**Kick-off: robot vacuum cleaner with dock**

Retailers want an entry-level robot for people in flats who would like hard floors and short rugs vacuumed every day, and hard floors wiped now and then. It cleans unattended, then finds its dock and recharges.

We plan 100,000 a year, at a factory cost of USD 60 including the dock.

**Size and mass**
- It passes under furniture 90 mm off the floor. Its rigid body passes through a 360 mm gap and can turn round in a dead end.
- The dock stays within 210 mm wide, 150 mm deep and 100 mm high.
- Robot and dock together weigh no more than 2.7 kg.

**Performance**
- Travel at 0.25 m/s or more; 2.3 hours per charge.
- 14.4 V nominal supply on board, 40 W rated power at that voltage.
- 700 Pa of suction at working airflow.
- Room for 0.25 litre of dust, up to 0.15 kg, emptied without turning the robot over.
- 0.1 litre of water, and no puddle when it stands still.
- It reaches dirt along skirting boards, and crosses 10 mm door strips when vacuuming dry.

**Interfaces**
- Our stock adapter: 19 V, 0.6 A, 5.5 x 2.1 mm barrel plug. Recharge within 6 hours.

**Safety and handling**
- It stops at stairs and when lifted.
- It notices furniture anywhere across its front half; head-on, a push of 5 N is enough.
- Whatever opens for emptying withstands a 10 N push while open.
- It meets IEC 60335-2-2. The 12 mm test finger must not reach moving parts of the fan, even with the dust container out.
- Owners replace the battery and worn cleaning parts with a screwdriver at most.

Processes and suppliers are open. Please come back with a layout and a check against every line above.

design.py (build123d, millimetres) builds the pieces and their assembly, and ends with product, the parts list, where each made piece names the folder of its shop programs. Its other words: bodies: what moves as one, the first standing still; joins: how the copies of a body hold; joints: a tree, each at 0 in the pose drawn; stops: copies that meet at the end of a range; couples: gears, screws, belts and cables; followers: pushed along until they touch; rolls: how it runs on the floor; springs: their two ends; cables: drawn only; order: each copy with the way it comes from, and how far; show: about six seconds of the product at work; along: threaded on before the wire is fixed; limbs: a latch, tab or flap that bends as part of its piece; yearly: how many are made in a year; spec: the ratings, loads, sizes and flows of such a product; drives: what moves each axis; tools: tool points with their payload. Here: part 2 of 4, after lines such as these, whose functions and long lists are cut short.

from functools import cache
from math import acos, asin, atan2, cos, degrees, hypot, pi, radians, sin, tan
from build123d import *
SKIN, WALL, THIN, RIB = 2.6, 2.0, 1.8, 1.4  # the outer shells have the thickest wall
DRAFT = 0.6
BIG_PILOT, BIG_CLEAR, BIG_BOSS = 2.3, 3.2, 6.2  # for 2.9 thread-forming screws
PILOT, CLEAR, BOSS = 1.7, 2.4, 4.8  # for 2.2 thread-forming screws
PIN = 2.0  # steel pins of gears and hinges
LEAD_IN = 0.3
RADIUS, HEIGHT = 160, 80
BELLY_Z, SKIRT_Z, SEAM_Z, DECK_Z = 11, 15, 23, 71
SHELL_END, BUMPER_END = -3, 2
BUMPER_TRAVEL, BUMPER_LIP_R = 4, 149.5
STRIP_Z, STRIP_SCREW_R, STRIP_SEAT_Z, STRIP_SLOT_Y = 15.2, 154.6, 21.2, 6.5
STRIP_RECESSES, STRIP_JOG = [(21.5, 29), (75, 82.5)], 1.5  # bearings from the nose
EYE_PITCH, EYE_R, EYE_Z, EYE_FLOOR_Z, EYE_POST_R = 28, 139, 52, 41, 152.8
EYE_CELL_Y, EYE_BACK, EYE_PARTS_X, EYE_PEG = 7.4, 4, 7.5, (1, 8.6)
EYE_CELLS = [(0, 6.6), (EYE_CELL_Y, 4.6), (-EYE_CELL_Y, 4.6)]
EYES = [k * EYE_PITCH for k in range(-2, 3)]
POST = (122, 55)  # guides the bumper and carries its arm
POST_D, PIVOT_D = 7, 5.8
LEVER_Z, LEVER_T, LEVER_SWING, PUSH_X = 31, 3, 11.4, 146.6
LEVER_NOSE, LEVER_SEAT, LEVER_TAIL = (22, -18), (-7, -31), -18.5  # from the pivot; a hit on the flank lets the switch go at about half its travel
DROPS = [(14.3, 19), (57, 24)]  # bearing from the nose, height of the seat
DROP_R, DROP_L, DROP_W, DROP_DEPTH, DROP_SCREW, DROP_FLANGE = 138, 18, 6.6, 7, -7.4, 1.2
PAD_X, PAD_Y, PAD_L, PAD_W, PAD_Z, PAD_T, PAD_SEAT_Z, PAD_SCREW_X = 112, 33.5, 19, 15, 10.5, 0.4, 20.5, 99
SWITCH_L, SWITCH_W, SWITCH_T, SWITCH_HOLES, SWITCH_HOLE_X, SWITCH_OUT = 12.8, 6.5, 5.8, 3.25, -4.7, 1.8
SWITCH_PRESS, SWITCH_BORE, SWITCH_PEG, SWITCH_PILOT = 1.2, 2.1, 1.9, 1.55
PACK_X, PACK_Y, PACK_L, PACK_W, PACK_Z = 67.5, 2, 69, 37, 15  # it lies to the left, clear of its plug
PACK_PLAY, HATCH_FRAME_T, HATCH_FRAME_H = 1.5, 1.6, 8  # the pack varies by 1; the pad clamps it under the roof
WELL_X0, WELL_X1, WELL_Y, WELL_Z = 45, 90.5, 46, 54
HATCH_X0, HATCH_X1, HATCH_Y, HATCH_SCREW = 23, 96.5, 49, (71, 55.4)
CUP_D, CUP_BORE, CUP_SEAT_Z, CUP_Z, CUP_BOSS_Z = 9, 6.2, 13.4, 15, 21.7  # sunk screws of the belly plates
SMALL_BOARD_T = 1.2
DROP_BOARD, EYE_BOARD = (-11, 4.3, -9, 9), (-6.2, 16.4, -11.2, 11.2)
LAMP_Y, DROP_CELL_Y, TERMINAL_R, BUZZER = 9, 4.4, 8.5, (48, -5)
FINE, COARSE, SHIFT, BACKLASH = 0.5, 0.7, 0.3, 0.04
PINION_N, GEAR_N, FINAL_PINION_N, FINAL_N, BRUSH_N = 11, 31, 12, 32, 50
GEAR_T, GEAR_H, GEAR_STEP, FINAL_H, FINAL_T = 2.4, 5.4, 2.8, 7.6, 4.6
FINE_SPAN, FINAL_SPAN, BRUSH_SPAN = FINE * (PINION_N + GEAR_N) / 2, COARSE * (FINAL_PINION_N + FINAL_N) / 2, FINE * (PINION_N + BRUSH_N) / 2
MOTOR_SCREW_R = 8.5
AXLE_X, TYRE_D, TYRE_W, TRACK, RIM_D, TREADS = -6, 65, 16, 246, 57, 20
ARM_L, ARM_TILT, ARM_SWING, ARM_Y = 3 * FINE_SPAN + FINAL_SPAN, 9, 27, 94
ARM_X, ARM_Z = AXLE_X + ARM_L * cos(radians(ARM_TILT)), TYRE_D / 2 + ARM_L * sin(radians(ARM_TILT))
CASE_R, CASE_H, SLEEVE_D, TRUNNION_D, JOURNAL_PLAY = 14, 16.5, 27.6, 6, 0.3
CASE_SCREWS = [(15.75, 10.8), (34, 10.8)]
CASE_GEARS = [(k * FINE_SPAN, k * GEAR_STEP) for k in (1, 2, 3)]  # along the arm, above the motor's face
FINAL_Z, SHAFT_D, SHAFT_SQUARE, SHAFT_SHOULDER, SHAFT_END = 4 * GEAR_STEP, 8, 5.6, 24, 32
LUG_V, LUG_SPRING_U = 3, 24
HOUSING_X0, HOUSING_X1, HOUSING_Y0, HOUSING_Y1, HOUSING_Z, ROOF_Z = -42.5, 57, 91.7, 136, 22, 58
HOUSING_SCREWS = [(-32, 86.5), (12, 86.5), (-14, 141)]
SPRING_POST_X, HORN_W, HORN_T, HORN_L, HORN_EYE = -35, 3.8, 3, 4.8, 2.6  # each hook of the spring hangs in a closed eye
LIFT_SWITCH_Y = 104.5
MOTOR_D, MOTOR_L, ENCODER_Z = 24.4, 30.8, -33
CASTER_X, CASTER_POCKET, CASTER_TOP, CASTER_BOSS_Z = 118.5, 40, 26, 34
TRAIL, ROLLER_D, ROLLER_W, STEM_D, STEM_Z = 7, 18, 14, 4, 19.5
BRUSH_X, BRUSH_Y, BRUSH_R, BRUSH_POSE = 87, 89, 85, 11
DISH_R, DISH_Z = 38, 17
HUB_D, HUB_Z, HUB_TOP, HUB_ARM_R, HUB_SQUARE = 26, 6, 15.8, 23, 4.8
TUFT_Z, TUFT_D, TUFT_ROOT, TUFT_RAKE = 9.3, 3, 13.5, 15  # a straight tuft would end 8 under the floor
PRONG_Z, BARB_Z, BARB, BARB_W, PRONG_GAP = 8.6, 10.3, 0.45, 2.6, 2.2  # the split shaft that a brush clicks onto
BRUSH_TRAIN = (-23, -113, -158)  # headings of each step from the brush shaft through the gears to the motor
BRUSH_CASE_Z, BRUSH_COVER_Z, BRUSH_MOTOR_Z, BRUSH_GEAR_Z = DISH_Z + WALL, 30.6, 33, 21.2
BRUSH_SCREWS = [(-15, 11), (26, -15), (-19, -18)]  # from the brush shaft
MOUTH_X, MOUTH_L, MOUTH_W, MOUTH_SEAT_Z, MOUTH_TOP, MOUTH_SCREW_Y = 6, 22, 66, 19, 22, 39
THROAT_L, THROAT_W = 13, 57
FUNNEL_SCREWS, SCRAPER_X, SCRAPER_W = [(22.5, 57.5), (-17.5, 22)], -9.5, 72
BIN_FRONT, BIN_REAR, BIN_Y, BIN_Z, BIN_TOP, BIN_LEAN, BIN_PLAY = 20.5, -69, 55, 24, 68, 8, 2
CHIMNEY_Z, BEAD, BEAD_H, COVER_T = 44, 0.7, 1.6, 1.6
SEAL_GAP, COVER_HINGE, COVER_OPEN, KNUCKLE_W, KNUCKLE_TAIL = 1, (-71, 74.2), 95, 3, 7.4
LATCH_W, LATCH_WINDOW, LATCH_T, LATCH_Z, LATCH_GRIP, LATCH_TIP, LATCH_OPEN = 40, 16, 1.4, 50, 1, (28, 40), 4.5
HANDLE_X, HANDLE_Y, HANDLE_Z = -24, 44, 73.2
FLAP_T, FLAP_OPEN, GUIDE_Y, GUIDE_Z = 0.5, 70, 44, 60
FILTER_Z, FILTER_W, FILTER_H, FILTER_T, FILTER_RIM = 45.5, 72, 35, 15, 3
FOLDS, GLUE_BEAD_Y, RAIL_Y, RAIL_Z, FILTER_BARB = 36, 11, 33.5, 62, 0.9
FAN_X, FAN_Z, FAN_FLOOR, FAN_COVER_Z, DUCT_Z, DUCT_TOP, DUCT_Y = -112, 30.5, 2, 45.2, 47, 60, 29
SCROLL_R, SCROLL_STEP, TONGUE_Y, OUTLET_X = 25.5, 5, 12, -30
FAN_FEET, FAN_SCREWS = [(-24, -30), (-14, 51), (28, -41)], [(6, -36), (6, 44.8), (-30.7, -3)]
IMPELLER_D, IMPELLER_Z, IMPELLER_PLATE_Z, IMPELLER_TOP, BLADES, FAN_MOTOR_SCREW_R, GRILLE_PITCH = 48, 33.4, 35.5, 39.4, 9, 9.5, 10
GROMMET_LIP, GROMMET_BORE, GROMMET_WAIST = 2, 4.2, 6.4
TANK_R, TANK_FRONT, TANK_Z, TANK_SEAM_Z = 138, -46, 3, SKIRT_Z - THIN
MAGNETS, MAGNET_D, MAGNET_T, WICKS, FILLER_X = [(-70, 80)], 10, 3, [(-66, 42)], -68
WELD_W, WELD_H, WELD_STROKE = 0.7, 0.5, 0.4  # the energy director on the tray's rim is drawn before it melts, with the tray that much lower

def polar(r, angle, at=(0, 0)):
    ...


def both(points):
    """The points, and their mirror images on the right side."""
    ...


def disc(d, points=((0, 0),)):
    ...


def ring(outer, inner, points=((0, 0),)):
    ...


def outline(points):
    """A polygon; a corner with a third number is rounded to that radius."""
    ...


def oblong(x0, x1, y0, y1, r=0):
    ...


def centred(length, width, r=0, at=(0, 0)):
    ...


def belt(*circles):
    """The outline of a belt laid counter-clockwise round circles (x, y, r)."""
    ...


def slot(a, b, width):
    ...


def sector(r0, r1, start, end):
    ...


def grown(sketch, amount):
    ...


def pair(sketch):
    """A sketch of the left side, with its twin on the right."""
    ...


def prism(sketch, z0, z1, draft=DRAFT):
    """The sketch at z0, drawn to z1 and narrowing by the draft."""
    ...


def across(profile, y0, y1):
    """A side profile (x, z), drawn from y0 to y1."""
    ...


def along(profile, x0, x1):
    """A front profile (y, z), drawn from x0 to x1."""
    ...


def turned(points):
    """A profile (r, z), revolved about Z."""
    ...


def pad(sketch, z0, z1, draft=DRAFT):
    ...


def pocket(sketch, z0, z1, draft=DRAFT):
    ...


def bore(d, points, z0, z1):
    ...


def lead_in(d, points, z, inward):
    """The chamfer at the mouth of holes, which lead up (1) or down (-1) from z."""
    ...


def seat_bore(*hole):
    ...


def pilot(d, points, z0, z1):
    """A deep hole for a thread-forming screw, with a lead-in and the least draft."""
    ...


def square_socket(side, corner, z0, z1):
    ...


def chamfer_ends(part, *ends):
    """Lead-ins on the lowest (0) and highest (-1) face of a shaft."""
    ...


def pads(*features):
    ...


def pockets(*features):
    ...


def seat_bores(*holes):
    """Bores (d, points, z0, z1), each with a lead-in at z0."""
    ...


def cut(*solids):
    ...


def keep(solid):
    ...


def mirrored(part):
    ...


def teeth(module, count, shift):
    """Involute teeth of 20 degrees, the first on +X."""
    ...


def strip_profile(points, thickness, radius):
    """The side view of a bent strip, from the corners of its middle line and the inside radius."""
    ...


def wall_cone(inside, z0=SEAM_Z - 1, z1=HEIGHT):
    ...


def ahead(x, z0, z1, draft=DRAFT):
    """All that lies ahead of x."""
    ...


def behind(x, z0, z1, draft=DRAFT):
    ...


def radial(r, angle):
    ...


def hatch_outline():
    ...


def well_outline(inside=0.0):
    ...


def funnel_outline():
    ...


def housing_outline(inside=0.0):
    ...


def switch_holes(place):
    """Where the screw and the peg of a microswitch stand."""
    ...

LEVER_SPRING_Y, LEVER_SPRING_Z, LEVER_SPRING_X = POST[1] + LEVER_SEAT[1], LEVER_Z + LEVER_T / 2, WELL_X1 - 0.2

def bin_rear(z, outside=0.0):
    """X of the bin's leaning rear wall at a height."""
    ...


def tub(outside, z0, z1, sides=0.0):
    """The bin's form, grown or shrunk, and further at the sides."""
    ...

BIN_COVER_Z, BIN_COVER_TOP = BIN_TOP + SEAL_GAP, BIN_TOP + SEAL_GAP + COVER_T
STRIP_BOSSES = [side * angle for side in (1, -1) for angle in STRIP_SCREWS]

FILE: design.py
def make_bumper_strip():
    bosses, top = [polar(STRIP_SCREW_R, angle) for angle in STRIP_BOSSES], STRIP_Z + WALL
    with BuildPart() as strip:
        add(turned([(BUMPER_LIP_R, STRIP_Z), (RADIUS - 0.6, STRIP_Z, 1.2), (RADIUS, SEAM_Z), (RADIUS - WALL, SEAM_Z), (RADIUS - WALL - 0.5, top), (BUMPER_LIP_R, top)]))
        keep(ahead(BUMPER_END - 0.3, SEAM_Z, 0))
        pocket(pair(oblong(BUMPER_LIP_R - 1, STRIP_SCREW_R, STRIP_SLOT_Y - 0.7, STRIP_SLOT_Y + 0.7)), STRIP_Z, top, 0)
        # Recesses in the underside, and reliefs of its inner edge at the drop sensors
        pockets(*[(pair(sector(BUMPER_LIP_R - 1, RADIUS - WALL, *bearings)), STRIP_Z, STRIP_Z + 0.5, 0) for bearings in STRIP_RECESSES],
                *[(pair(sector(BUMPER_LIP_R - 1, BUMPER_LIP_R + STRIP_JOG, angle - 4, angle + 4)), STRIP_Z, STRIP_Z + 0.8, 0) for angle, z in DROPS])
        # Slotted guide tabs, side runners, the pads that push the arms, and webbed posts for the eyes
        pad(pair((slot(POST, (RADIUS, POST[1]), 14) + oblong(14, 30, 141, RADIUS, 2)) & disc(2 * BUMPER_LIP_R + 0.2)), STRIP_Z, top, 0)
        pocket(pair(slot((POST[0] + 0.15, POST[1]), (POST[0] + BUMPER_TRAVEL - 0.15, POST[1]), POST_D + 0.3)), STRIP_Z, top, 0)
        push = POST[1] + LEVER_NOSE[1]
        pad(pair(oblong(PUSH_X - 0.15, PUSH_X + 2, push - 6, push + 3) + oblong(PUSH_X, PUSH_X + 4.5, push - 3, push - 3 + RIB)), top, LEVER_Z + LEVER_T + 1)
        pads(*[(radial(EYE_POST_R, angle) * (disc(BOSS + 0.2) + centred(THIN, 10)), top, EYE_FLOOR_Z) for angle in EYES])
        pilot(PILOT, [polar(EYE_POST_R, angle) for angle in EYES], EYE_FLOOR_Z, EYE_FLOOR_Z - 12)
        add([prism(Rot(0, 0, angle) * slot((STRIP_SCREW_R, 0), (STRIP_SCREW_R + 1, 0), 7), top, SEAM_Z) for angle in STRIP_BOSSES])
        pocket(disc(4.7, bosses), STRIP_Z, STRIP_SEAT_Z)
        bore(CLEAR, bosses, STRIP_Z, SEAM_Z)
    return strip.part


EYE_BOARD_Z, EYE_FLOOR_TOP, EYE_POST_X = EYE_Z - SMALL_BOARD_T, EYE_FLOOR_Z + 1.6, EYE_POST_R - EYE_R


def make_eye_housing():
    """Three tunnels, roofed by the board, that run up to the bumper: the window can't mirror the diode into either receiver."""
    half, peg = EYE_BOARD[3], [(EYE_PEG[0], -EYE_PEG[1])]
    with BuildPart() as housing:
        pad(oblong(EYE_BACK - THIN, 20, -half, half), EYE_FLOOR_Z, EYE_BOARD_Z)
        keep(Pos(-EYE_R, 0) * wall_cone(SKIN + 0.3))
        pad(disc(BOSS + 0.2) + disc(3.6, peg) + [oblong(x, EYE_BACK - 1, y - 1.4, y + 1.4) for x, y in [(0, 0)] + peg], EYE_FLOOR_Z, EYE_BOARD_Z)
        pad(disc(1.9, peg), EYE_BOARD_Z, EYE_Z + 0.6, 0)
        pocket(Sketch() + [oblong(EYE_BACK, 25, y - width / 2, y + width / 2) for y, width in EYE_CELLS], EYE_BOARD_Z, EYE_FLOOR_TOP)
        pocket(centred(3, EYE_CELLS[0][1] + 1, 0, (EYE_PARTS_X, 0)), EYE_BOARD_Z, EYE_BOARD_Z - 1, 0)  # room for the receiver's solder
        # Four blocks straddle the web of its post
        pad(pair(Sketch() + [centred(1.2, 2, 0, (EYE_POST_X + way * 1.35, 3.8)) for way in (1, -1)]), EYE_FLOOR_Z, EYE_FLOOR_Z - 2, 0)
        pilot(PILOT, [(0, 0)], EYE_BOARD_Z, EYE_FLOOR_TOP)
        bore(CLEAR, [(EYE_POST_X, 0)], EYE_FLOOR_Z, EYE_FLOOR_TOP)
    return housing.part


@cache
def make_left_bumper_arm():
    x, y = LEVER_SEAT
    with BuildPart() as arm:
        pad(belt((0, 0, 5.5), (x + 3, y - 1.5, 3), (*LEVER_NOSE, 2.5)) + oblong(x, x + 4, y - 4, y + 4) + slot((0, 0), (LEVER_TAIL, 0), 5) + oblong(x - 4, x, y - 1.8, y + 1.8, 0.6), LEVER_Z, LEVER_Z + LEVER_T, 0)
        pocket(belt((2, -10, 2), (0.5, -24, 2), (12, -17.5, 2)), LEVER_Z, LEVER_Z + LEVER_T, 0)
        pad(disc(10), LEVER_Z, STRIP_Z + WALL + 0.2)
        pocket(disc(PIVOT_D + 0.25), STRIP_Z, LEVER_Z + LEVER_T)
        cut(lead_in(PIVOT_D + 0.2, [(0, 0)], STRIP_Z + WALL + 0.2, 1))
    return arm.part


def make_right_bumper_arm():
    return mirrored(make_left_bumper_arm())


def belly_plate(sketch, screws):
    """A plate flush with the belly, with a cup for each screw."""
    pad(grown(sketch, -0.25), BELLY_Z, BELLY_Z + THIN, 0)
    pad(disc(CUP_D, screws), BELLY_Z + THIN, CUP_Z, 0)
    bore(CUP_BORE, screws, BELLY_Z, CUP_SEAT_Z)
    bore(BIG_CLEAR, screws, BELLY_Z, CUP_Z)


def make_battery_cover():
    x, y = HATCH_SCREW
    top, inside = BELLY_Z + THIN, THIN + 0.25
    with BuildPart() as cover:
        belly_plate(hatch_outline(), both([HATCH_SCREW]))
        # A frame that stands in the well round the pack, and ribs from it to the screws
        pad(well_outline(inside) - well_outline(inside + HATCH_FRAME_T), top, top + HATCH_FRAME_H)
        pad(pair(Sketch() + [slot((x + way * 3.6, WELL_Y - 2.8), (x + way * 3.6, y - 1.5), RIB) for way in (1, -1)]), top, CUP_Z, 0)
    return cover.part


def make_battery_pad():
    with BuildPart() as foam:
        pad(centred(PACK_W - 5, PACK_L - 9, 3), 0, GASKET_T, 0)
    return foam.part


def make_funnel_plate():
    with BuildPart() as plate:
        belly_plate(funnel_outline(), both(FUNNEL_SCREWS))
        pocket(centred(1.6, SCRAPER_W + 0.4, 0, (SCRAPER_X, 0)), BELLY_Z, CUP_Z, 0)
    return plate.part


def make_scraper():
    with BuildPart() as scraper:
        pad(centred(4, SCRAPER_W + 3, 0.5), BELLY_Z + THIN, BELLY_Z + THIN + 1.2, 0)
        pad(centred(1.4, SCRAPER_W), BELLY_Z + THIN, 0.6, 1.2)
    return scraper.part


def make_drop_sensor_housing():
    cells = both([(0, DROP_CELL_Y)])
    with BuildPart() as housing:
        # The ear runs on past its screw, where it backs the front leg of a charging pad
        pad(centred(DROP_W + WALL, DROP_L + WALL, 1.5) + slot((0, 0), (DROP_SCREW - 3.6, 0), 6), 0, DROP_FLANGE, 0)
        pad(centred(DROP_W, DROP_L, 0.8), 0, -DROP_DEPTH)
        for at in cells:
            pocket(centred(4.5, 7, 0.3, at), DROP_FLANGE, 1 - DROP_DEPTH)
            pocket(centred(3.4, 5.4, 0, at), 0, -DROP_DEPTH, 0)
        bore(CLEAR, [(DROP_SCREW, 0)], 0, DROP_FLANGE)
    return housing.part


PAD_BEND = 0.5
PAD_LINE = [(PAD_SCREW_X - 6.5, PAD_SEAT_Z + PAD_T / 2), (PAD_X - (PAD_L - PAD_T) / 2, PAD_SEAT_Z + PAD_T / 2), (PAD_X - (PAD_L - PAD_T) / 2, PAD_Z + PAD_T / 2),
            (PAD_X + (PAD_L - PAD_T) / 2, PAD_Z + PAD_T / 2), (PAD_X + (PAD_L - PAD_T) / 2, DROPS[0][1])]
PAD_TAB_W, PAD_SHOULDER = 7, 4.5


def make_charging_pad():
    with BuildPart() as charging:
        add(across(strip_profile(PAD_LINE, PAD_T, PAD_BEND), -PAD_W / 2, PAD_W / 2))
        pocket(pair(oblong(0, PAD_X, PAD_TAB_W / 2, PAD_W)), PAD_Z + PAD_SHOULDER, HEIGHT, 0)
        bore(CLEAR, [(PAD_SCREW_X, 0)], PAD_SEAT_Z, HEIGHT)
    return charging.part


# ================================================================ Gears
@cache
def fine_pinion():
    return teeth(FINE, PINION_N, SHIFT)


@cache
def fine_wheel():
    return teeth(FINE, GEAR_N, -SHIFT)


def make_motor_pinion():
    with BuildPart() as pinion:
        pad(fine_pinion(), 0, 3, 0)
        seat_bore(1.96, [(0, 0)], 0, 3)
    return pinion.part


def compound_gear(pinion, height):
    with BuildPart() as gear:
        pad(fine_wheel(), 0, GEAR_T, 0)
        pad(pinion, GEAR_T, height, 0)
        seat_bores((PIN + 0.15, [(0, 0)], 0, GEAR_T), (PIN + 0.15, [(0, 0)], height, GEAR_T))
    return gear.part


def make_first_gear():
    return compound_gear(fine_pinion(), GEAR_H)


def make_second_gear():
    return compound_gear(fine_pinion(), GEAR_H)


def make_third_gear():
    return compound_gear(teeth(COARSE, FINAL_PINION_N, SHIFT), FINAL_H)


def make_wheel_gear():
    top = FINAL_Z + FINAL_T
    with BuildPart() as gear:
        pad(teeth(COARSE, FINAL_N, -SHIFT), FINAL_Z, top, 0)
        pocket(ring(15.6, SHAFT_D + 2.4), top, top - 2.2, 0)
        pad(disc(5.05), FINAL_Z, FINAL_Z - 5)
        pad(disc(SHAFT_D - 0.12), top, SHAFT_SHOULDER)
        pad(centred(SHAFT_SQUARE, SHAFT_SQUARE, 0.6), SHAFT_SHOULDER, SHAFT_END)
        chamfer_ends(gear, 0, -1)
        pilot(BIG_PILOT, [(0, 0)], SHAFT_END, SHAFT_END - 12)
        pocket(disc(2.8), FINAL_Z - 5, SHAFT_END - 13.5)
    return gear.part


def make_brush_gear():
    top = BRUSH_GEAR_Z + 3
    with BuildPart() as gear:
        pad(teeth(FINE, BRUSH_N, -SHIFT), BRUSH_GEAR_Z, top, 0)
        pocket(ring(19, 9), top, top - 1.2, 0)
        pad(disc(5), top, BRUSH_COVER_Z - 1)
        pad(disc(7), BRUSH_GEAR_Z, HUB_TOP)
        pad(centred(HUB_SQUARE, HUB_SQUARE, 0.5), HUB_TOP, PRONG_Z)
        chamfer_ends(gear, 0, -1)
        # Two barbed prongs: the brush goes on with about 25 N, and comes off with 40
        face = HUB_SQUARE / 2 - 0.1
        add([across(outline([(way * x, z) for x, z in ((face, BARB_Z + BARB), (face + BARB, BARB_Z), (face + BARB, BARB_Z - 0.3), (face, PRONG_Z + 0.5))]), -BARB_W / 2, BARB_W / 2) for way in (1, -1)])
        pocket(centred(PRONG_GAP + 0.2, 2 * HUB_SQUARE), PRONG_Z, HUB_TOP)
        pocket(disc(2.2), BRUSH_COVER_Z - 1, HUB_TOP + 2)
    return gear.part


def meshed(driver, driver_n, phase, follower, follower_n):
    """The angle at which a gear stands in mesh with its driver."""
    heading = degrees(atan2(follower[1] - driver[1], follower[0] - driver[0]))
    return heading + 180 + 180 / follower_n - (phase - heading) * driver_n / follower_n


def train_phases(centres, stages, first=0.0):
    phases = [first]
    for driver, follower, (driver_n, follower_n) in zip(centres, centres[1:], stages):
        phases.append(meshed(driver, driver_n, phases[-1], follower, follower_n))
    return phases


# ================================================================ Wheel modules
# An arm's own frame: origin on the motor's face, X toward the axle, Z outward along the pivot.
CASE_BOLTS, MOTOR_BOLTS = both(CASE_SCREWS), both([(0, MOTOR_SCREW_R)])
LUG_TURN = ARM_TILT + ARM_SWING / 2
COVER_TOP = CASE_H + THIN
GEAR_PIN_Z, GEAR_PIN_L = 1, 18
GEAR_PIN_PLAY = [(0.5, 0), (0.5, 0.2), (0, 0)]  # in the cover, along the row and across it: the first pin clocks the cover and the last locates it
LIP_EASE = 0.15  # the cover's lip stands back from the case's end wall, so that only the last pin locates it along the row


def case_outline(inside=0.0):
    return slot((0, 0), (ARM_L, 0), 2 * (CASE_R - inside))


def horn():
    """The anchor of a spring's hook: it stands out along +X, and the wire bears on the outer end of its eye."""
    return slot((0, 0), (HORN_L - HORN_W / 2, 0), HORN_W) - slot((1.1, 0), (HORN_EYE - 0.7, 0), 1.4)


@cache
def make_left_gear_case():
    with BuildPart() as case:
        pad(case_outline(), 0, CASE_H)
        pocket(case_outline(1.6), CASE_H, WALL)
        pad(ring(SLEEVE_D, MOTOR_D + 0.4), 0, -3, 0)
        for x, z in CASE_GEARS:
            pad(disc(4.2, [(x, 0)]), WALL, z - 0.15)
        pad(disc(8.6, [(ARM_L, 0)]), WALL, FINAL_Z - 0.15)
        pad(disc(BOSS - 0.2, CASE_BOLTS), WALL, CASE_H)
        # Lug: the eye of its horn takes the spring, its blade meets the stop and the lift switch
        lug = Rot(0, 0, LUG_TURN)
        pad(lug * (oblong(-LUG_V, LUG_V, CASE_R - 1.2, LUG_SPRING_U + 3.3, 0.5) + Pos(LUG_V, LUG_SPRING_U) * horn()), 0, HORN_T, 0)
        pad(lug * oblong(LUG_V - 2.4, LUG_V, CASE_R - 1.2, LUG_SPRING_U + 2), 3, 12)
        seat_bore(6.6, [(0, 0)], 0, WALL)
        cut(lead_in(MOTOR_D + 0.4, [(0, 0)], -3, 1))
        bore(3.2, MOTOR_BOLTS, 0, WALL)
        seat_bores(*[(PIN, [(x, 0)], z - 0.15, GEAR_PIN_Z) for x, z in CASE_GEARS])
        pocket(disc(5.25, [(ARM_L, 0)]), FINAL_Z, WALL)
        cut(lead_in(5.2, [(ARM_L, 0)], FINAL_Z - 0.15, -1))
        pilot(PILOT, CASE_BOLTS, CASE_H, WALL + 1)
    return case.part


def make_right_gear_case():
    return mirrored(make_left_gear_case())


BUSH_D, BUSH_L, BUSH_Z = 11, 6, FINAL_Z + FINAL_T + 0.2
TRUNNION_Z = HOUSING_Y1 - THIN - 0.45 - ARM_Y


def pin_seat(d, at, play, heading=0):
    """An outline round a gear pin, drawn out to a slot by the pin's play along a heading and across it."""
    lengthwise, crosswise = play
    reach = (lengthwise - crosswise) / 2
    return slot(polar(-reach, heading, at), polar(reach, heading, at), d + crosswise) if reach else disc(d + crosswise, [at])


def pin_seats(d):
    return [pin_seat(d, (x, 0), play) for (x, z), play in zip(CASE_GEARS, GEAR_PIN_PLAY)]

def make_gear_cover():
    mouths = [z + height + 0.15 for (x, z), height in zip(CASE_GEARS, (GEAR_H, GEAR_H, FINAL_H))]
    with BuildPart() as cover:
        pad(case_outline(0.2), CASE_H, COVER_TOP, 0)
        pad(Pos(LIP_EASE, 0) * (case_outline(1.75) - case_outline(2.9)) & oblong(-20, 11, -20, 20), CASE_H, CASE_H - 1.5, 0)
        for seat, z in zip(pin_seats(4.2), mouths):
            pad(seat, CASE_H, z)
        pad(Sketch() + pin_seats(4.6), COVER_TOP, GEAR_PIN_Z + GEAR_PIN_L + 1.3, 0)
        pad(disc(BUSH_D + 3.8, [(ARM_L, 0)]), COVER_TOP, BUSH_Z + BUSH_L + 1.2)
        pad(disc(9.4), COVER_TOP, TRUNNION_Z)
        add(prism(centred(THIN, 2 * CASE_R) + oblong(-CASE_R, 0, -THIN / 2, THIN / 2), COVER_TOP, TRUNNION_Z) & turned([(0, COVER_TOP), (CASE_R - 0.8, COVER_TOP), (CASE_R - 0.9, COVER_TOP + 1), (4, TRUNNION_Z - 5), (0, TRUNNION_Z - 5)]))  # gussets
        pad(disc(TRUNNION_D), TRUNNION_Z, TRUNNION_Z + 3, 0)
        chamfer_ends(cover, -1)
        pocket(disc(5.4), CASE_H, TRUNNION_Z - WALL)
        pocket(disc(2.4), TRUNNION_Z - WALL, TRUNNION_Z + 1.5)
        pocket(Sketch() + pin_seats(PIN), 0, GEAR_PIN_Z + GEAR_PIN_L + 0.3, 0)
        pocket(Sketch() + pin_seats(PIN + 0.3), GEAR_STEP, CASE_H)
        pocket(disc(BUSH_D + 0.02, [(ARM_L, 0)]), CASE_H, BUSH_Z + BUSH_L, 0.5)
        bore(SHAFT_D + 0.8, [(ARM_L, 0)], CASE_H, SHAFT_SHOULDER)
        cut(lead_in(BUSH_D, [(ARM_L, 0)], CASE_H, 1), *[prism(seat, z, z + LEAD_IN + 0.1, 45) for seat, z in zip(pin_seats(PIN + 0.2 + 2 * LEAD_IN), mouths)])
        bore(CLEAR, CASE_BOLTS, CASE_H, COVER_TOP)
    return cover.part


WHEEL_Z = (TRACK - TYRE_W) / 2 - ARM_Y


def wheel_rim():
    """The rim, with the splines that key the tyre."""
    top = WHEEL_Z + TYRE_W - 1.2
    return prism(disc(RIM_D + 0.1), top, WHEEL_Z) + prism(disc(2, [polar(RIM_D / 2 - 0.4, 30 * k) for k in range(12)]), top, WHEEL_Z + 2)


def make_wheel():
    face = WHEEL_Z + TYRE_W
    with BuildPart() as wheel:
        add(wheel_rim())
        pad(disc(RIM_D + 3), face - 1.2, face, 0)
        pocket(disc(RIM_D - 3.8), WHEEL_Z, face - THIN)
        pad(disc(10), face - THIN, SHAFT_SHOULDER)
        for k in range(6):
            pad(Rot(0, 0, 60 * k) * oblong(4, RIM_D / 2 - 1, -0.6, 0.6), face - THIN, face - 8)
        square_socket(SHAFT_SQUARE + 0.1, 0.6, SHAFT_SHOULDER, SHAFT_END)
        bore(6.2, [(0, 0)], face, SHAFT_END + 2.2)
        bore(BIG_CLEAR, [(0, 0)], SHAFT_END, face)
    return wheel.part


def make_tyre():
    middle, half = WHEEL_Z + (TYRE_W - 1.2) / 2, (TYRE_W - 1.2) / 2
    with BuildPart() as tyre:
        pad(disc(TYRE_D), middle - half, middle + half, 0)
        cut(wheel_rim())  # it is moulded onto the wheel
        for row in (0, 1):
            grooves = [Rot(0, 0, 360 * (k + row / 2) / TREADS) * outline([(TYRE_D / 2 - 1.5, -1.2), (TYRE_D / 2 + 1, -2), (TYRE_D / 2 + 1, 2), (TYRE_D / 2 - 1.5, 1.2)]) for k in range(TREADS)]
            pocket(Sketch() + grooves, middle, middle + (half if row else -half), 0)
    return tyre.part


def lug_face_x(z, lean):
    """X of the lug's rear face at a height, when it leans back by that angle."""
    return ARM_X - LUG_V / cos(radians(lean)) - (z - ARM_Z) * tan(radians(lean))


LIFT_SWITCH = Pos(lug_face_x(ROOF_Z + SWITCH_T / 2 + 0.6, ARM_SWING / 2) + SWITCH_PRESS - SWITCH_OUT, LIFT_SWITCH_Y, ROOF_Z) * Pos(0, SWITCH_HOLES - 1.5, 0)
SPRING_Y, SPRING_D, SPRING_WIRE = ARM_Y + HORN_T / 2, 7, 0.8
LUG_EYE_X, SPRING_Z = polar(LUG_V + HORN_EYE, 180 - ARM_SWING / 2, polar(LUG_SPRING_U, 90 - ARM_SWING / 2, (ARM_X, ARM_Z)))
SPRING_X, SPRING_END_X = SPRING_POST_X + HORN_EYE - SPRING_WIRE, LUG_EYE_X + SPRING_WIRE  # over its hooks
UP_STOP = polar(CASE_R, 90 + ARM_TILT, (AXLE_X, TYRE_D / 2))


def horn_window():
    """The opening under the post's horn, which runs down the housing's wall as a shallow groove."""
    return prism(centred(HORN_L + 1.6, HORN_W + 1.2, 0, (SPRING_POST_X + HORN_L / 2, SPRING_Y)), HOUSING_Z, SPRING_Z - HORN_T / 2)


@cache
def make_left_wheel_housing():
    arch_y, ceiling = ARM_Y + WHEEL_Z - 0.9, ROOF_Z - THIN
    screw, peg = switch_holes(LIFT_SWITCH)
    with BuildPart() as housing:
        for inside, mode in ((0, Mode.ADD), (THIN, Mode.SUBTRACT)):
            box = prism(housing_outline(inside), HOUSING_Z, DECK_Z)
            arch = across(disc(TYRE_D + 6 - 2 * inside * 0.9, [(AXLE_X, TYRE_D / 2)]), 0, RADIUS) & prism(oblong(-100, 100, arch_y - THIN + inside, 200), ceiling, DECK_Z)
            add(box & (behind(100, 0, ROOF_Z - inside, 0) + arch), mode=mode)
        pad(Sketch() + [slot(at, (at[0], y), 7.4) for at, y in zip(HOUSING_SCREWS, (HOUSING_Y0, HOUSING_Y0, HOUSING_Y1))] - housing_outline(1), HOUSING_Z, HOUSING_Z + WALL, 0)
        bore(BIG_CLEAR, HOUSING_SCREWS, HOUSING_Z, HOUSING_Z + WALL)
        # Bearing forks for the arm's sleeve and trunnion
        for d, y in ((SLEEVE_D, HOUSING_Y0), (TRUNNION_D, HOUSING_Y1 - THIN)):
            cut(across(belt((ARM_X, ARM_Z, (d + JOURNAL_PLAY) / 2), (ARM_X, 0, d / 2 + 0.55)), y - 1, y + THIN + 1))
        # Rib over the fork, upper stop, slot for the lug, spring post and switch seat
        pad(oblong(ARM_X - 10, HOUSING_X1 - 1, HOUSING_Y0 + 0.5, ARM_Y - 0.3), ROOF_Z, ROOF_Z + 2, 0)
        pad(oblong(UP_STOP[0] - 1.7, UP_STOP[0] + 0.3, HOUSING_Y0 + 1, ARM_Y + 8), ceiling, UP_STOP[1])
        pocket(oblong(lug_face_x(ROOF_Z, ARM_SWING / 2), ARM_X + 10.5, ARM_Y - 0.25, ARM_Y + 13), ROOF_Z, ceiling, 0)
        pad(oblong(SPRING_POST_X - 2.4, SPRING_POST_X, SPRING_Y - 3.3, SPRING_Y + 3.3) + oblong(SPRING_POST_X - 6.5, SPRING_POST_X - 1, SPRING_Y - 0.8, SPRING_Y + 0.8), ROOF_Z, SPRING_Z + 2.5)
        pad(Pos(SPRING_POST_X, SPRING_Y) * horn(), SPRING_Z - HORN_T / 2, SPRING_Z + HORN_T / 2, 0)
        cut(horn_window())
        pad(disc(SWITCH_PEG, [peg]), ROOF_Z, ROOF_Z + 3, 0)
        pad(disc(BOSS - 0.4, [screw]), ceiling, ROOF_Z - 4.4, 0)
        seat_bore(SWITCH_PILOT, [screw], ROOF_Z, ROOF_Z - 4.4)
    return housing.part


def make_right_wheel_housing():
    return mirrored(make_left_wheel_housing())


def coil(outer, wire, length):
    """A coil spring as fitted."""
    with BuildPart() as spring:
        pad(ring(outer, outer - 2 * wire), 0, length, 0)
    return spring.part


# Outside diameter, wire, fitted length
WHEEL_SPRING = (SPRING_D, SPRING_WIRE, SPRING_END_X - SPRING_X)
BUMPER_SPRING = (6, 0.4, POST[0] + LEVER_SEAT[0] - LEVER_SPRING_X)
BUTTON_SPRING = (7, 0.4, HEIGHT - 1.6 - DECK_Z)


def make_wheel_spring():
    return coil(*WHEEL_SPRING)


def make_bumper_spring():
    return coil(*BUMPER_SPRING)


def make_button_spring():
    return coil(*BUTTON_SPRING)


# ================================================================ Side brushes
BRUSH_SECOND = polar(BRUSH_SPAN, BRUSH_TRAIN[0])
BRUSH_FIRST = polar(FINE_SPAN, BRUSH_TRAIN[1], BRUSH_SECOND)
BRUSH_MOTOR = polar(FINE_SPAN, BRUSH_TRAIN[2], BRUSH_FIRST)
BRUSH_MOTOR_BOLTS = [polar(side * MOTOR_SCREW_R, BRUSH_TRAIN[2] + 90, BRUSH_MOTOR) for side in (1, -1)]
BRUSH_GEARS = [(BRUSH_FIRST, BRUSH_GEAR_Z + 0.4 + GEAR_STEP), (BRUSH_SECOND, BRUSH_GEAR_Z + 0.4)]  # place, underside
BRUSH_PIN_Z, BRUSH_PIN_L = BRUSH_CASE_Z + 0.9, 12
BRUSH_PIN_PLAY = [(0.3, 0.05), (0, 0)]  # in the cover, along the line of the two pins and across it: the first clocks the cover and the second locates it


def brush_case_outline(inside=0.0):
    return belt((0, 0, 15.2 - inside), (*BRUSH_MOTOR, 13.6 - inside), (*BRUSH_FIRST, 10.6 - inside), (*BRUSH_SECOND, 10.6 - inside))


@cache
def make_left_brush_case():
    floor = BRUSH_GEAR_Z - 0.4
    with BuildPart() as case:
        pad(brush_case_outline(), BRUSH_COVER_Z, BRUSH_CASE_Z)
        pocket(brush_case_outline(1.6), BRUSH_COVER_Z, floor)
        pad(disc(11), BRUSH_CASE_Z, DISH_Z, 0)
        pad(disc(10), floor, BRUSH_GEAR_Z - 0.05, 0)
        for at, z in BRUSH_GEARS:
            pad(disc(4.2, [at]), floor, z - 0.15)
        seat_bores(*[(PIN, [at], z - 0.15, BRUSH_PIN_Z) for at, z in BRUSH_GEARS])
        pocket(disc(7.2), BRUSH_GEAR_Z, DISH_Z)
        cut(lead_in(7.2, [(0, 0)], BRUSH_GEAR_Z - 0.05, -1))
    return case.part


def make_right_brush_case():
    return mirrored(make_left_brush_case())


@cache
def make_left_brush_cover():
    with BuildPart() as cover:
        pad(brush_case_outline() + [slot((0, -10), at, 6.4) for at in BRUSH_SCREWS], BRUSH_COVER_Z, BRUSH_MOTOR_Z, 0)
        pad((brush_case_outline(1.75) - brush_case_outline(2.9)) & oblong(-20, -5, -22, 20), BRUSH_COVER_Z, BRUSH_COVER_Z - 1.5, 0)
        pad(disc(8.4), BRUSH_COVER_Z, BRUSH_GEAR_Z + 3.3)
        for (at, z), play in zip(BRUSH_GEARS, BRUSH_PIN_PLAY):
            boss, hole, flare = (pin_seat(d, at, play, BRUSH_TRAIN[1]) for d in (4.2, PIN, PIN + 2 * LEAD_IN))
            mouth = z + GEAR_H + 0.15
            pad(boss, BRUSH_COVER_Z, mouth)
            pocket(hole, mouth, BRUSH_PIN_Z + BRUSH_PIN_L + 0.25, 0)
            pocket(flare, mouth, mouth + LEAD_IN + 0.1, 45)
        pocket(disc(5.2), BRUSH_GEAR_Z + 3, BRUSH_COVER_Z + 0.6)
        cut(lead_in(5.2, [(0, 0)], BRUSH_GEAR_Z + 3.3, 1))
        seat_bore(7.4, [BRUSH_MOTOR], BRUSH_MOTOR_Z, BRUSH_COVER_Z)
        bore(2.7, BRUSH_MOTOR_BOLTS, BRUSH_COVER_Z, BRUSH_MOTOR_Z)
        bore(CLEAR, BRUSH_SCREWS, BRUSH_COVER_Z, BRUSH_MOTOR_Z)
    return cover.part


def make_right_brush_cover():
    return mirrored(make_left_brush_cover())


FELT_T = 1.5  # the hub squeezes it to 1.2


def make_felt_washer():
    with BuildPart() as washer:
        pad(ring(14, 7), 0, FELT_T, 0)
    return washer.part


HUB_WAIST = TUFT_Z + 1.2


def barb_windows():
    """They let the mould form the ledges that the barbs catch under."""
    return prism(Sketch() + [centred(1.2, BARB_W + 0.6, 0, (way * (HUB_SQUARE / 2 + 0.4), 0)) for way in (1, -1)], HUB_Z, BARB_Z + BARB - 0.1)


def raked(profile, r0, r1):
    """A front profile (y, z) as it stands at the end of a hub's arm, drawn along the tuft from r0 to r1."""
    fall = tan(radians(TUFT_RAKE))
    return Solid.extrude(Pos(r0, 0, (HUB_ARM_R - r0) * fall) * (Plane.YZ * profile.face()), (r1 - r0, 0, (r0 - r1) * fall))


def make_brush_hub():
    r = HUB_D / 2
    arms = [Rot(0, 0, 120 * k) for k in range(3)]
    with BuildPart() as hub:
        add(turned([(0, HUB_Z + 0.8), (4.6, HUB_Z + 0.8), (5.2, HUB_Z), (6, HUB_Z), (r - 1, HUB_Z + 2.4, 3), (r, HUB_WAIST), (r - 0.1, HUB_TOP), (0, HUB_TOP)]))
        bar = Part() + [prism(oblong(10, HUB_ARM_R, -3.1, 3.1, 0.5), HUB_WAIST, z, 1) for z in (HUB_Z, HUB_TOP)]
        add([arm * (bar & raked(oblong(-4, 4, HUB_Z + 0.4, TUFT_Z + 2.4), 9, HUB_ARM_R + 1)) for arm in arms])
        cut(turned([(4.7, HUB_TOP), (4.8, HUB_Z + 2.2), (6, HUB_Z + 2.2), (r - 2.1, HUB_Z + 4.2, 2), (r - THIN, HUB_TOP)]))
        # The tufts lie in raked grooves that are open at the top
        cut(*[arm * raked(belt((0, TUFT_Z, TUFT_D / 2 + 0.02), (0, HUB_TOP, TUFT_D / 2 + 0.1)), TUFT_ROOT, HUB_ARM_R + 1) for arm in arms])
        square_socket(HUB_SQUARE + 0.12, 0.5, HUB_TOP, PRONG_Z - 0.4)
        cut(barb_windows())
    return hub.part


def comb(start, end, root, spread, count, strand):
    """A fan of strands that part a quarter of the way along; root and spread are (middle, width)."""
    edge = lambda x, share: (x, root[0] + share * root[1] + (x - start) / (end - start) * (spread[0] - root[0] + share * (spread[1] - root[1])))
    points = [edge(start, -0.5)]
    for k in range(count):
        low = (k * (1 - strand / spread[1]) / (count - 1)) - 0.5
        high = low + strand / spread[1]
        points += [edge(end, low), edge(end, high)]
        if k < count - 1:
            points.append(edge(start + (end - start) / 4, (k + 1) / count - 0.5))
    return outline(points + [edge(start, 0.5)])


def bent_strand(root_z, root_t, tip_z, tip_t):
    """The side view of a layer of bristles, which leaves the hub at the rake and is bent level by the floor."""
    root, tip = [(HUB_ARM_R, root_z), (HUB_ARM_R, root_z + root_t)], [(BRUSH_R + 1, tip_z), (BRUSH_R + 1, tip_z + tip_t)]
    with BuildSketch() as sketch:
        with BuildLine():
            for start, end in zip(root, tip):
                TangentArc(start, end, tangent=polar(1, -TUFT_RAKE))
            Line(*root)
            Line(*tip)
        make_face()
    return sketch.sketch


def make_tuft():
    with BuildPart() as tuft:
        pad(comb(HUB_ARM_R, BRUSH_R + 1, (0, 3.4), (0, 16), 9, 1.0) & disc(2 * BRUSH_R), 0, HUB_TOP, 0)
        keep(across(bent_strand(TUFT_Z - 1.4, 1.6, 0.02, 0.8) + bent_strand(TUFT_Z - 0.2, 1.6, 1.6, 0.8), -20, 20))
        add(raked(disc(TUFT_D, [(0, TUFT_Z)]), TUFT_ROOT, HUB_ARM_R + 0.5))
    return tuft.part


# ================================================================ Caster
FORK_R, FORK_Z, FORK_TOP, CHEEK_Y = 18.6, 6, STEM_Z + WALL, ROLLER_W / 2 + 3.4


def make_caster_fork():
    with BuildPart() as fork:
        add(turned([(0, FORK_Z), (5, FORK_Z), (FORK_R - 1, FORK_Z + 4, 11), (FORK_R, FORK_TOP), (0, FORK_TOP)]))
        cut(turned([(0, FORK_Z + THIN), (4.7, FORK_Z + THIN), (FORK_R - 2.7, FORK_Z + 5.3, 9.2), (FORK_R - THIN, FORK_TOP), (0, FORK_TOP)]))
        pad(oblong(-FORK_R, 6.4, -CHEEK_Y, CHEEK_Y, 2) & disc(2 * FORK_R - 0.4), FORK_Z + 3, FORK_TOP)
        pad(oblong(-TRAIL - 4.5, 6.4, -CHEEK_Y, CHEEK_Y, 2), FORK_Z + 3, FORK_Z + 0.2)
        pocket(oblong(-30, 4.6, 2.6 - CHEEK_Y, CHEEK_Y - 2.6) + oblong(-30, -15.4, -FORK_R, FORK_R), 0, STEM_Z)
        pad(disc(STEM_D + 4), FORK_TOP, CASTER_TOP)
        seat_bore(STEM_D + 0.12, [(0, 0)], STEM_Z, CASTER_TOP)
        cut(across(disc(2.96, [(-TRAIL, ROLLER_D / 2)]) + oblong(-TRAIL - 1, -TRAIL + 1, 0, ROLLER_D / 2), -20, 20))  # the axle shows in a slot of each cheek
    return fork.part


def make_caster_roller():
    half, r = ROLLER_W / 2, ROLLER_D / 2
    with BuildPart() as roller:
        add(turned([(1.6, -half), (r - 2.8, -half, 0.6), (r, -2, 7), (r, 2, 7), (r - 2.8, half, 0.6), (1.6, half)]))
        for side in (1, -1):
            pocket(ring(10.2, 6), side * half, side * 1, 2)
    return roller.part


STEM_GROOVE_Z, STEM_TOP = CASTER_BOSS_Z + 0.2, CASTER_BOSS_Z + 3
STEM_GROOVE_D, STEM_GROOVE_W = 3.2, 0.65  # DIN 6799, size 3.2
STEM_PROFILE = [(0, STEM_Z - 1.6), (3.5, STEM_Z - 1.6), (3.5, STEM_Z), (STEM_D / 2 + 0.1, STEM_Z), (STEM_D / 2 + 0.1, CASTER_TOP - 0.6), (STEM_D / 2, CASTER_TOP - 0.3),
                (STEM_D / 2, STEM_TOP - 0.4), (STEM_D / 2 - 0.4, STEM_TOP), (0, STEM_TOP)]


def make_caster_stem():
    with BuildPart() as stem:
        add(turned(STEM_PROFILE))
        pocket(ring(6, STEM_GROOVE_D), STEM_GROOVE_Z, STEM_GROOVE_Z + STEM_GROOVE_W, 0)
    return stem.part


# ================================================================ Mouth, bin and filters
def make_mouth():
    top = MOUTH_SEAT_Z + THIN
    with BuildPart() as mouth:
        pad(centred(MOUTH_L, MOUTH_W, 3), MOUTH_SEAT_Z, BELLY_Z - 0.5)
        pad(centred(MOUTH_L + 1, MOUTH_W + 1, 3.5), MOUTH_SEAT_Z, MOUTH_TOP)
        pad(slot(*both([(0, MOUTH_SCREW_Y)]), 6), MOUTH_SEAT_Z, top, 0)
        pocket(centred(THROAT_L, THROAT_W, 1), MOUTH_TOP, BELLY_Z - 0.5, -11)  # it narrows to the throat without a ledge
        bore(CLEAR, both([(0, MOUTH_SCREW_Y)]), MOUTH_SEAT_Z, top)
    return mouth.part


GASKET_T, FILTER_GASKET_T = 3, 1.5  # foam, squeezed by a third


def gasket(outer, inner, thickness=GASKET_T):
    with BuildPart() as foam:
        pad(centred(*outer, 3) - centred(*inner, 2), 0, thickness, 0)
    return foam.part


def make_mouth_gasket():
    return gasket((MOUTH_L, MOUTH_W), (THROAT_L + 1, THROAT_W + 1))


def make_bin_gasket():
    return gasket((FILTER_W + 4, FILTER_H + 3), (FILTER_W - 4, FILTER_H - 4))


def make_filter_gasket():
    return gasket((FILTER_W - 0.4, FILTER_H - 0.4), (FILTER_W - 2 * FILTER_RIM, FILTER_H - 2 * FILTER_RIM + 0.2), FILTER_GASKET_T)


def make_duct_gasket():
    return gasket((2 * DUCT_Y + 7, DUCT_TOP - DUCT_Z + 7), (2 * DUCT_Y, DUCT_TOP - DUCT_Z))


def on_bin_wall(z, outside):
    """A frame on the bin's leaning rear wall: X across, Y up the wall, Z into the bin."""
    return Plane((bin_rear(z, outside), 0, z), x_dir=(0, 1, 0), z_dir=(cos(radians(BIN_LEAN)), 0, sin(radians(BIN_LEAN)))).location


FILTER_PLACE = on_bin_wall(FILTER_Z, -THIN)
MESH_Z, MESH_TOP, MESH_WALL = FILTER_T - 5, FILTER_T + 1.8, 1.4
MESH_W, MESH_H = FILTER_W + 2 * MESH_WALL + 0.4, FILTER_H + 2 * MESH_WALL + 0.4
BIN_FLOOR = BIN_Z + THIN


def filter_point(y, z):
    """X and Z in the robot of a point of the filter."""
    point = (FILTER_PLACE * Pos(0, y, z)).position
    return point.X, point.Z


def bin_rim(outside):
    return oblong(BIN_REAR - outside, BIN_FRONT + outside, -BIN_Y - outside, BIN_Y + outside, 5 + outside)


LUG_Y, KNUCKLE_Y = BIN_Y + BEAD + 0.2, BIN_Y + BEAD - KNUCKLE_W
LATCH_X = BIN_FRONT + BEAD + 0.2
RAIL_X = filter_point(-MESH_H / 2, MESH_TOP)[0]


def latch_x(z):
    """X of the latch's inner face, which leans out by a degree."""
    return LATCH_X + (BIN_COVER_Z - z) * tan(radians(1))


def hinge_ear(x0, x1, z):
    """The side view of an ear that reaches from a foot inside the well over the deck to the cover's hinge."""
    x, eye_z = COVER_HINGE
    r = 2.6
    return outline([(x0, z), (x1, z), (x1, z + COVER_T), (x0 + 2.5, eye_z + r, 2), (x, eye_z + r), (x, eye_z - r), (x0, eye_z - r, 1)]) + disc(2 * r, [COVER_HINGE])


def make_bin():
    heel = filter_point(-FILTER_H / 2, 0)
    with BuildPart() as dust_bin:
        add(tub(0, BIN_Z, BIN_TOP))
        pad(bin_rim(BEAD), BIN_TOP - BEAD_H, BIN_TOP, 0)
        chamfer(dust_bin.faces().sort_by(Axis.Z)[-1].outer_wire().edges(), 0.5)
        # Catches for the latch, and lugs for the hinge
        pad(pair(oblong(BIN_FRONT - 1, latch_x(LATCH_Z) + LATCH_GRIP + 0.2, LATCH_WINDOW / 2 - 4, LATCH_WINDOW / 2 - 4 + THIN)), BIN_TOP - BEAD_H, LATCH_Z + 0.05)
        lug = hinge_ear(BIN_REAR + 6, BIN_REAR + 17, BIN_TOP - 3.6) - disc(PIN + 0.2, [COVER_HINGE])
        add([across(lug, side * LUG_Y, side * (LUG_Y + WALL)) for side in (1, -1)])
        pad(pair(oblong(BIN_REAR + 6, BIN_REAR + 15, BIN_Y - 1, LUG_Y + 1)), BIN_TOP - 3.6, BIN_TOP - 0.5, 0)
        cut(tub(-THIN, BIN_FLOOR, BIN_TOP))
        # Inlet chimney, with a ledge for its flap
        pad(oblong(MOUTH_X - THROAT_L / 2 - THIN, MOUTH_X + THROAT_L / 2 + 3, -THROAT_W / 2 - THIN, THROAT_W / 2 + THIN, 3), BIN_FLOOR, CHIMNEY_Z)
        pocket(centred(THROAT_L, THROAT_W, 1, (MOUTH_X, 0)), BIN_Z, CHIMNEY_Z)
        # Ribs that seat the filters, upright rails that wedge them against the leaning wall, and the outlet behind them
        pad(pair(oblong(heel[0] - 1, RAIL_X + 1, 24, 24 + RIB)), BIN_FLOOR, filter_point(-MESH_H / 2, MESH_Z)[1], 0)
        pad(pair(oblong(heel[0] - 1, heel[0] + 6, 24, 24 + RIB)), BIN_FLOOR, heel[1], 0)
        flank = MESH_W / 2 + 0.1
        rails = pair(oblong(BIN_REAR, RAIL_X + THIN, flank, flank + THIN) + oblong(RAIL_X, RAIL_X + THIN, RAIL_Y, flank + THIN))
        add(prism(rails, BIN_FLOOR, RAIL_Z) & tub(-1, BIN_Z, BIN_TOP))
        cut(along(centred(FILTER_W - 2 * FILTER_RIM, FILTER_H - 2 * FILTER_RIM, 0, (0, FILTER_Z)), BIN_REAR - 5, heel[0] + 1))
    return dust_bin.part


FLAP_ROOT = MOUTH_X + THROAT_L / 2


def make_inlet_flap():  # glued along its front edge only; 100 Pa lift it
    with BuildPart() as flap:
        pad(oblong(MOUTH_X - THROAT_L / 2 - 1.2, FLAP_ROOT + 2.7, -THROAT_W / 2 - 1.2, THROAT_W / 2 + 1.2, 2.5), 0, FLAP_T, 0)
    return flap.part


def latch_line():
    """The latch's inner face, from the cover down to the finger lip."""
    return [(LATCH_X, BIN_COVER_Z), (latch_x(LATCH_Z - 4), LATCH_Z - 4), LATCH_TIP]


def make_bin_cover():
    (x, z), foot, top = COVER_HINGE, BIN_REAR + 0.5, BIN_COVER_TOP
    root, knee, tip = latch_line()
    with BuildPart() as cover:
        pad(bin_rim(BEAD), BIN_COVER_Z, top, 0)
        # A lip inside and a rib along the hinge keep it flat on its gasket
        pad((bin_rim(-THIN - 0.7) - bin_rim(-THIN - 0.7 - RIB)) & oblong(BIN_REAR + 7, 50, -100, 100), BIN_COVER_Z, BIN_TOP - 3.5)
        pad(oblong(foot, foot + RIB, -KNUCKLE_Y, KNUCKLE_Y), top, z - 1, 0)
        # Knuckles, whose tails meet the bin's bead when the cover stands open
        knuckle = hinge_ear(foot, foot + 11, BIN_COVER_Z) + oblong(x - KNUCKLE_TAIL, x, z - 1.35, z + 1.35) - disc(PIN - 0.02, [COVER_HINGE])
        add([across(knuckle, side * KNUCKLE_Y, side * (KNUCKLE_Y + KNUCKLE_W)) for side in (1, -1)])
        # One latch: a finger behind its flared lip frees it with 5 N, at 0.7% of strain, and lifts the cover
        latch = outline([(LATCH_X - 2, BIN_COVER_Z), (*root, 0.5), (*knee, 3), tip, (tip[0] + 1.2, tip[1]), (tip[0] + 1.2, tip[1] + 0.7), (knee[0] + LATCH_T, knee[1] + 0.6, 1.6), (LATCH_X + LATCH_T, top, 1.9), (LATCH_X - 2, top)])
        legs = prism(centred(100, LATCH_W), tip[1], top) - prism(oblong(LATCH_X - 0.5, 50, -LATCH_WINDOW / 2, LATCH_WINDOW / 2), top, LATCH_Z)
        add(across(latch, -LATCH_W, LATCH_W) & legs)
        # Eyes of the handle
        eye = belt((HANDLE_X, HANDLE_Z, 2.6), (HANDLE_X, BIN_COVER_Z - 3, 5))
        add((across(eye, HANDLE_Y - 5.2, HANDLE_Y - 1.7) + across(eye, 1.7 - HANDLE_Y, 5.2 - HANDLE_Y)) & behind(100, top, HEIGHT, 0))
        cut(across(disc(PIN - 0.02, [(HANDLE_X, HANDLE_Z)]), -HANDLE_Y, HANDLE_Y))
    return cover.part


def make_cover_gasket():
    with BuildPart() as foam:
        pad(bin_rim(0.3) - bin_rim(-THIN - 0.6), 0, FILTER_GASKET_T, 0)
    return foam.part


def make_bin_handle():
    with BuildPart() as handle:
        bail = oblong(-36, 20, -HANDLE_Y - 1.5, HANDLE_Y + 1.5, 12) - oblong(-32, 30, 1.5 - HANDLE_Y, HANDLE_Y - 1.5, 9)
        pad(bail, -2.5, 2.5, 0)
        pad(oblong(-35, -26, -12, 12, 2), 0, THIN, 0)  # a fingertip gets under this tab
        keep(across(slot((-50, 0), (0, 0), 5), -60, 60))
        cut(across(disc(PIN + 0.2), -60, 60))
    return handle.part


def make_hepa_frame():
    with BuildPart() as frame:
        pad(centred(FILTER_W, FILTER_H, 2.5), 1, FILTER_T)
        pad(oblong(-16, 16, 0, FILTER_H / 2 + 3, 1), 1, 2.8, 0)  # tab
        pocket(centred(FILTER_W - 3.2, FILTER_H - 3.2, 1), FILTER_T, 2.4)
        pocket(centred(FILTER_W - 2 * FILTER_RIM, FILTER_H - 2 * FILTER_RIM, 1), 0, 2.4, 0)
        # A ramped barb clicks under the upper edge of the bin's outlet, which springs aside at a pull of 10 N on the tab
        edge = FILTER_H / 2 - FILTER_RIM
        add(along(outline([(edge, 2.4), (edge, 0), (edge - FILTER_BARB, -FILTER_BARB), (edge - 1.5, -FILTER_BARB), (edge - 5, 1), (edge - 5, 2.4)]), -6, 6))
    return frame.part


def make_hepa_pleats():
    half, top = FILTER_W / 2 - 2.2, FILTER_T - 0.5
    zigzag = [(-half + half * k / FOLDS, top - 1.2 if k % 2 else 2.4) for k in range(2 * FOLDS + 1)]
    with BuildPart() as pleats:
        add(across(outline(zigzag + [(x, z + 1.2) for x, z in reversed(zigzag)]), 1.74 - FILTER_H / 2, FILTER_H / 2 - 1.74))
        pad(pair(centred(2 * half - 1, 1, 0, (0, GLUE_BEAD_Y))), top - 0.8, top + 0.2, 0)  # beads of glue space the folds
    return pleats.part


def make_mesh_frame():
    pane = (FILTER_W - 2 * FILTER_RIM - 4) / 3
    with BuildPart() as frame:
        pad(centred(MESH_W, MESH_H, 3.5), MESH_Z, MESH_TOP)
        pocket(centred(FILTER_W + 0.1, FILTER_H + 0.1, 2.5), MESH_Z, FILTER_T + 0.3)
        pocket(Sketch() + [centred(pane, FILTER_H - 2 * FILTER_RIM, 1, (k * (pane + 2), 0)) for k in (-1, 0, 1)], MESH_TOP, FILTER_T, 0)
        # Wedges, whose backs stand upright against the bin's rails
        foot, crest = -MESH_H / 2, MESH_H / 2 - 6
        wedge = outline([(foot, MESH_TOP), (crest, MESH_TOP), (crest - 0.2, MESH_TOP + (crest - foot) * tan(radians(BIN_LEAN + DRAFT)))])
        add([along(wedge, -MESH_W, MESH_W) & prism(centred(RIB, MESH_H - 8, 0, (side * (RAIL_Y + 1.5), 0)), MESH_TOP, MESH_TOP + 6) for side in (1, -1)])
    return frame.part


def make_mesh():
    with BuildPart() as mesh:
        pad(centred(FILTER_W - 1, FILTER_H - 1, 2.5), FILTER_T, FILTER_T + 0.3, 0)
    return mesh.part


# ================================================================ Fan; its frame has the impeller's axis at the origin
FAN_FLOOR_Z = FAN_Z + FAN_FLOOR
FAN_MOTOR_BOLTS = [polar(FAN_MOTOR_SCREW_R, 120 * k) for k in range(3)]
DUCT_GAP = 2 * BIN_PLAY + WALL


def volute(outside, outlet):
    """A scroll that grows by a step in each quarter turn, and ends in a straight outlet at the rear."""
    r, c, y = SCROLL_R + outside, SCROLL_STEP / 2, TONGUE_Y - outside
    start = 180 - degrees(asin((y + c) / r))
    with BuildSketch() as sketch:
        with BuildLine():
            CenterArc((-c, -c), r, start, 180 - start)
            for k, centre in enumerate([(c, -c), (c, c), (-c, c)], 1):
                CenterArc(centre, r + k * SCROLL_STEP, 90 + 90 * k, 90)
            side = c + r + 3 * SCROLL_STEP
            Polyline((-c, side), (outlet, side), (outlet, y), polar(r, start, (-c, -c)))
        make_face()
    return sketch.sketch


def fan_outline():
    return volute(THIN, OUTLET_X) + disc(BOSS + 0.4, FAN_SCREWS)


def make_fan_housing():
    with BuildPart() as housing:
        pad(fan_outline(), FAN_Z, FAN_COVER_Z)
        pad(Sketch() + [slot((0, 0), at, 12) for at in FAN_FEET], FAN_Z, FAN_FLOOR_Z, 0)
        pocket(volute(0, OUTLET_X - 10), FAN_COVER_Z, FAN_FLOOR_Z)
        bore(GROMMET_WAIST, FAN_FEET, FAN_Z, FAN_FLOOR_Z)
        pilot(PILOT, FAN_SCREWS, FAN_COVER_Z, FAN_Z + 1)
        seat_bore(8.2, [(0, 0)], FAN_Z, FAN_FLOOR_Z)
        bore(3.2, FAN_MOTOR_BOLTS, FAN_Z, FAN_FLOOR_Z)
        # Windows between three spokes: the impeller draws air along the motor's can and over its face
        pocket(ring(FAN_MOTOR_D + 3, 13) - [slot((0, 0), polar(20, 120 * k), 8) for k in range(3)], FAN_Z, FAN_FLOOR_Z, 0)
    return housing.part


def duct_outline(inside):
    half = DUCT_Y + 3.5 - 1.9 * inside
    return belt((0, 0, 21 - inside), (30, 4 - half, 4), (60, 4 - half, 4), (60, half - 4, 4), (30, half - 4, 4))


def duct_face():
    """All that lies ahead of the duct's leaning mouth."""
    return across(outline([(bin_rear(z, DUCT_GAP) - FAN_X, z) for z in (FAN_Z, DECK_Z)] + [(100, DECK_Z), (100, FAN_Z)]), -60, 60)

def make_fan_cover():
    with BuildPart() as cover:
        pad(fan_outline() + duct_outline(0), FAN_COVER_Z, DUCT_Z, 0)
        cut(duct_face())
        bore(26, [(0, 0)], FAN_COVER_Z, DUCT_Z)
        chamfer(cover.edges().filter_by(GeomType.CIRCLE).filter_by(lambda e: e.is_closed).sort_by(Axis.Z)[-1], 1)
        bore(CLEAR, FAN_SCREWS, FAN_COVER_Z, DUCT_Z)
    return cover.part


def make_fan_duct():
    with BuildPart() as duct:
        pad(duct_outline(0), DUCT_Z, DUCT_TOP + 2.4)
        pad(slot(*FAN_SCREWS[:2], 6), DUCT_Z, DUCT_Z + THIN, 0)
        pocket(duct_outline(THIN), DUCT_Z, DUCT_TOP)
        pad(Sketch() + [oblong(32, 45, k * GRILLE_PITCH - 0.8, k * GRILLE_PITCH + 0.8) for k in range(-2, 3)], DUCT_TOP, DUCT_Z)  # bars keep fingers out while the bin is away
        cut(duct_face())
        bore(CLEAR, FAN_SCREWS[:2], DUCT_Z, DUCT_Z + THIN)
    return duct.part


def make_impeller():
    r, top = IMPELLER_D / 2, FAN_COVER_Z - 0.7
    with BuildSketch() as blade:
        with BuildLine():
            ThreePointArc(polar(10, 0), polar(17, -26), polar(r - 0.3, -42))
            ThreePointArc(polar(10.7, 6), polar(17.6, -21.5), polar(r - 0.3, -37.5))
            Line(polar(10, 0), polar(10.7, 6))
            Line(polar(r - 0.3, -42), polar(r - 0.3, -37.5))
        make_face()
    with BuildPart() as impeller:
        pad(disc(IMPELLER_D), IMPELLER_PLATE_Z, IMPELLER_PLATE_Z + 1.4, 0)
        pads(*[(disc(7), IMPELLER_PLATE_Z, z) for z in (IMPELLER_Z, IMPELLER_TOP)])
        one = prism(blade.sketch, IMPELLER_PLATE_Z + 1.4, top)
        add([Rot(0, 0, 360 * k / BLADES) * one for k in range(BLADES)])
        pocket(disc(2.97) - oblong(0.99, 2, -2, 2), IMPELLER_Z, top, 0)
        cut(lead_in(2.97, [(0, 0)], IMPELLER_Z, 1))
    return impeller.part


# ================================================================ Water tank and cloth
def tank_outline(inside=0.0):
    with BuildSketch() as sketch:
        add(disc(2 * (TANK_R - inside)) & oblong(-200, TANK_FRONT - inside, -200, 200))
        fillet(sketch.vertices().group_by(Axis.X)[-1], 10 - inside)
    return sketch.sketch


FILLER, FILLER_D, FILLER_Z = [(FILLER_X, 0)], 11, SKIRT_Z - 2.2
TRAY_Z, TRAY_RIM_Z = TANK_Z - WELD_STROKE, TANK_SEAM_Z - WELD_H
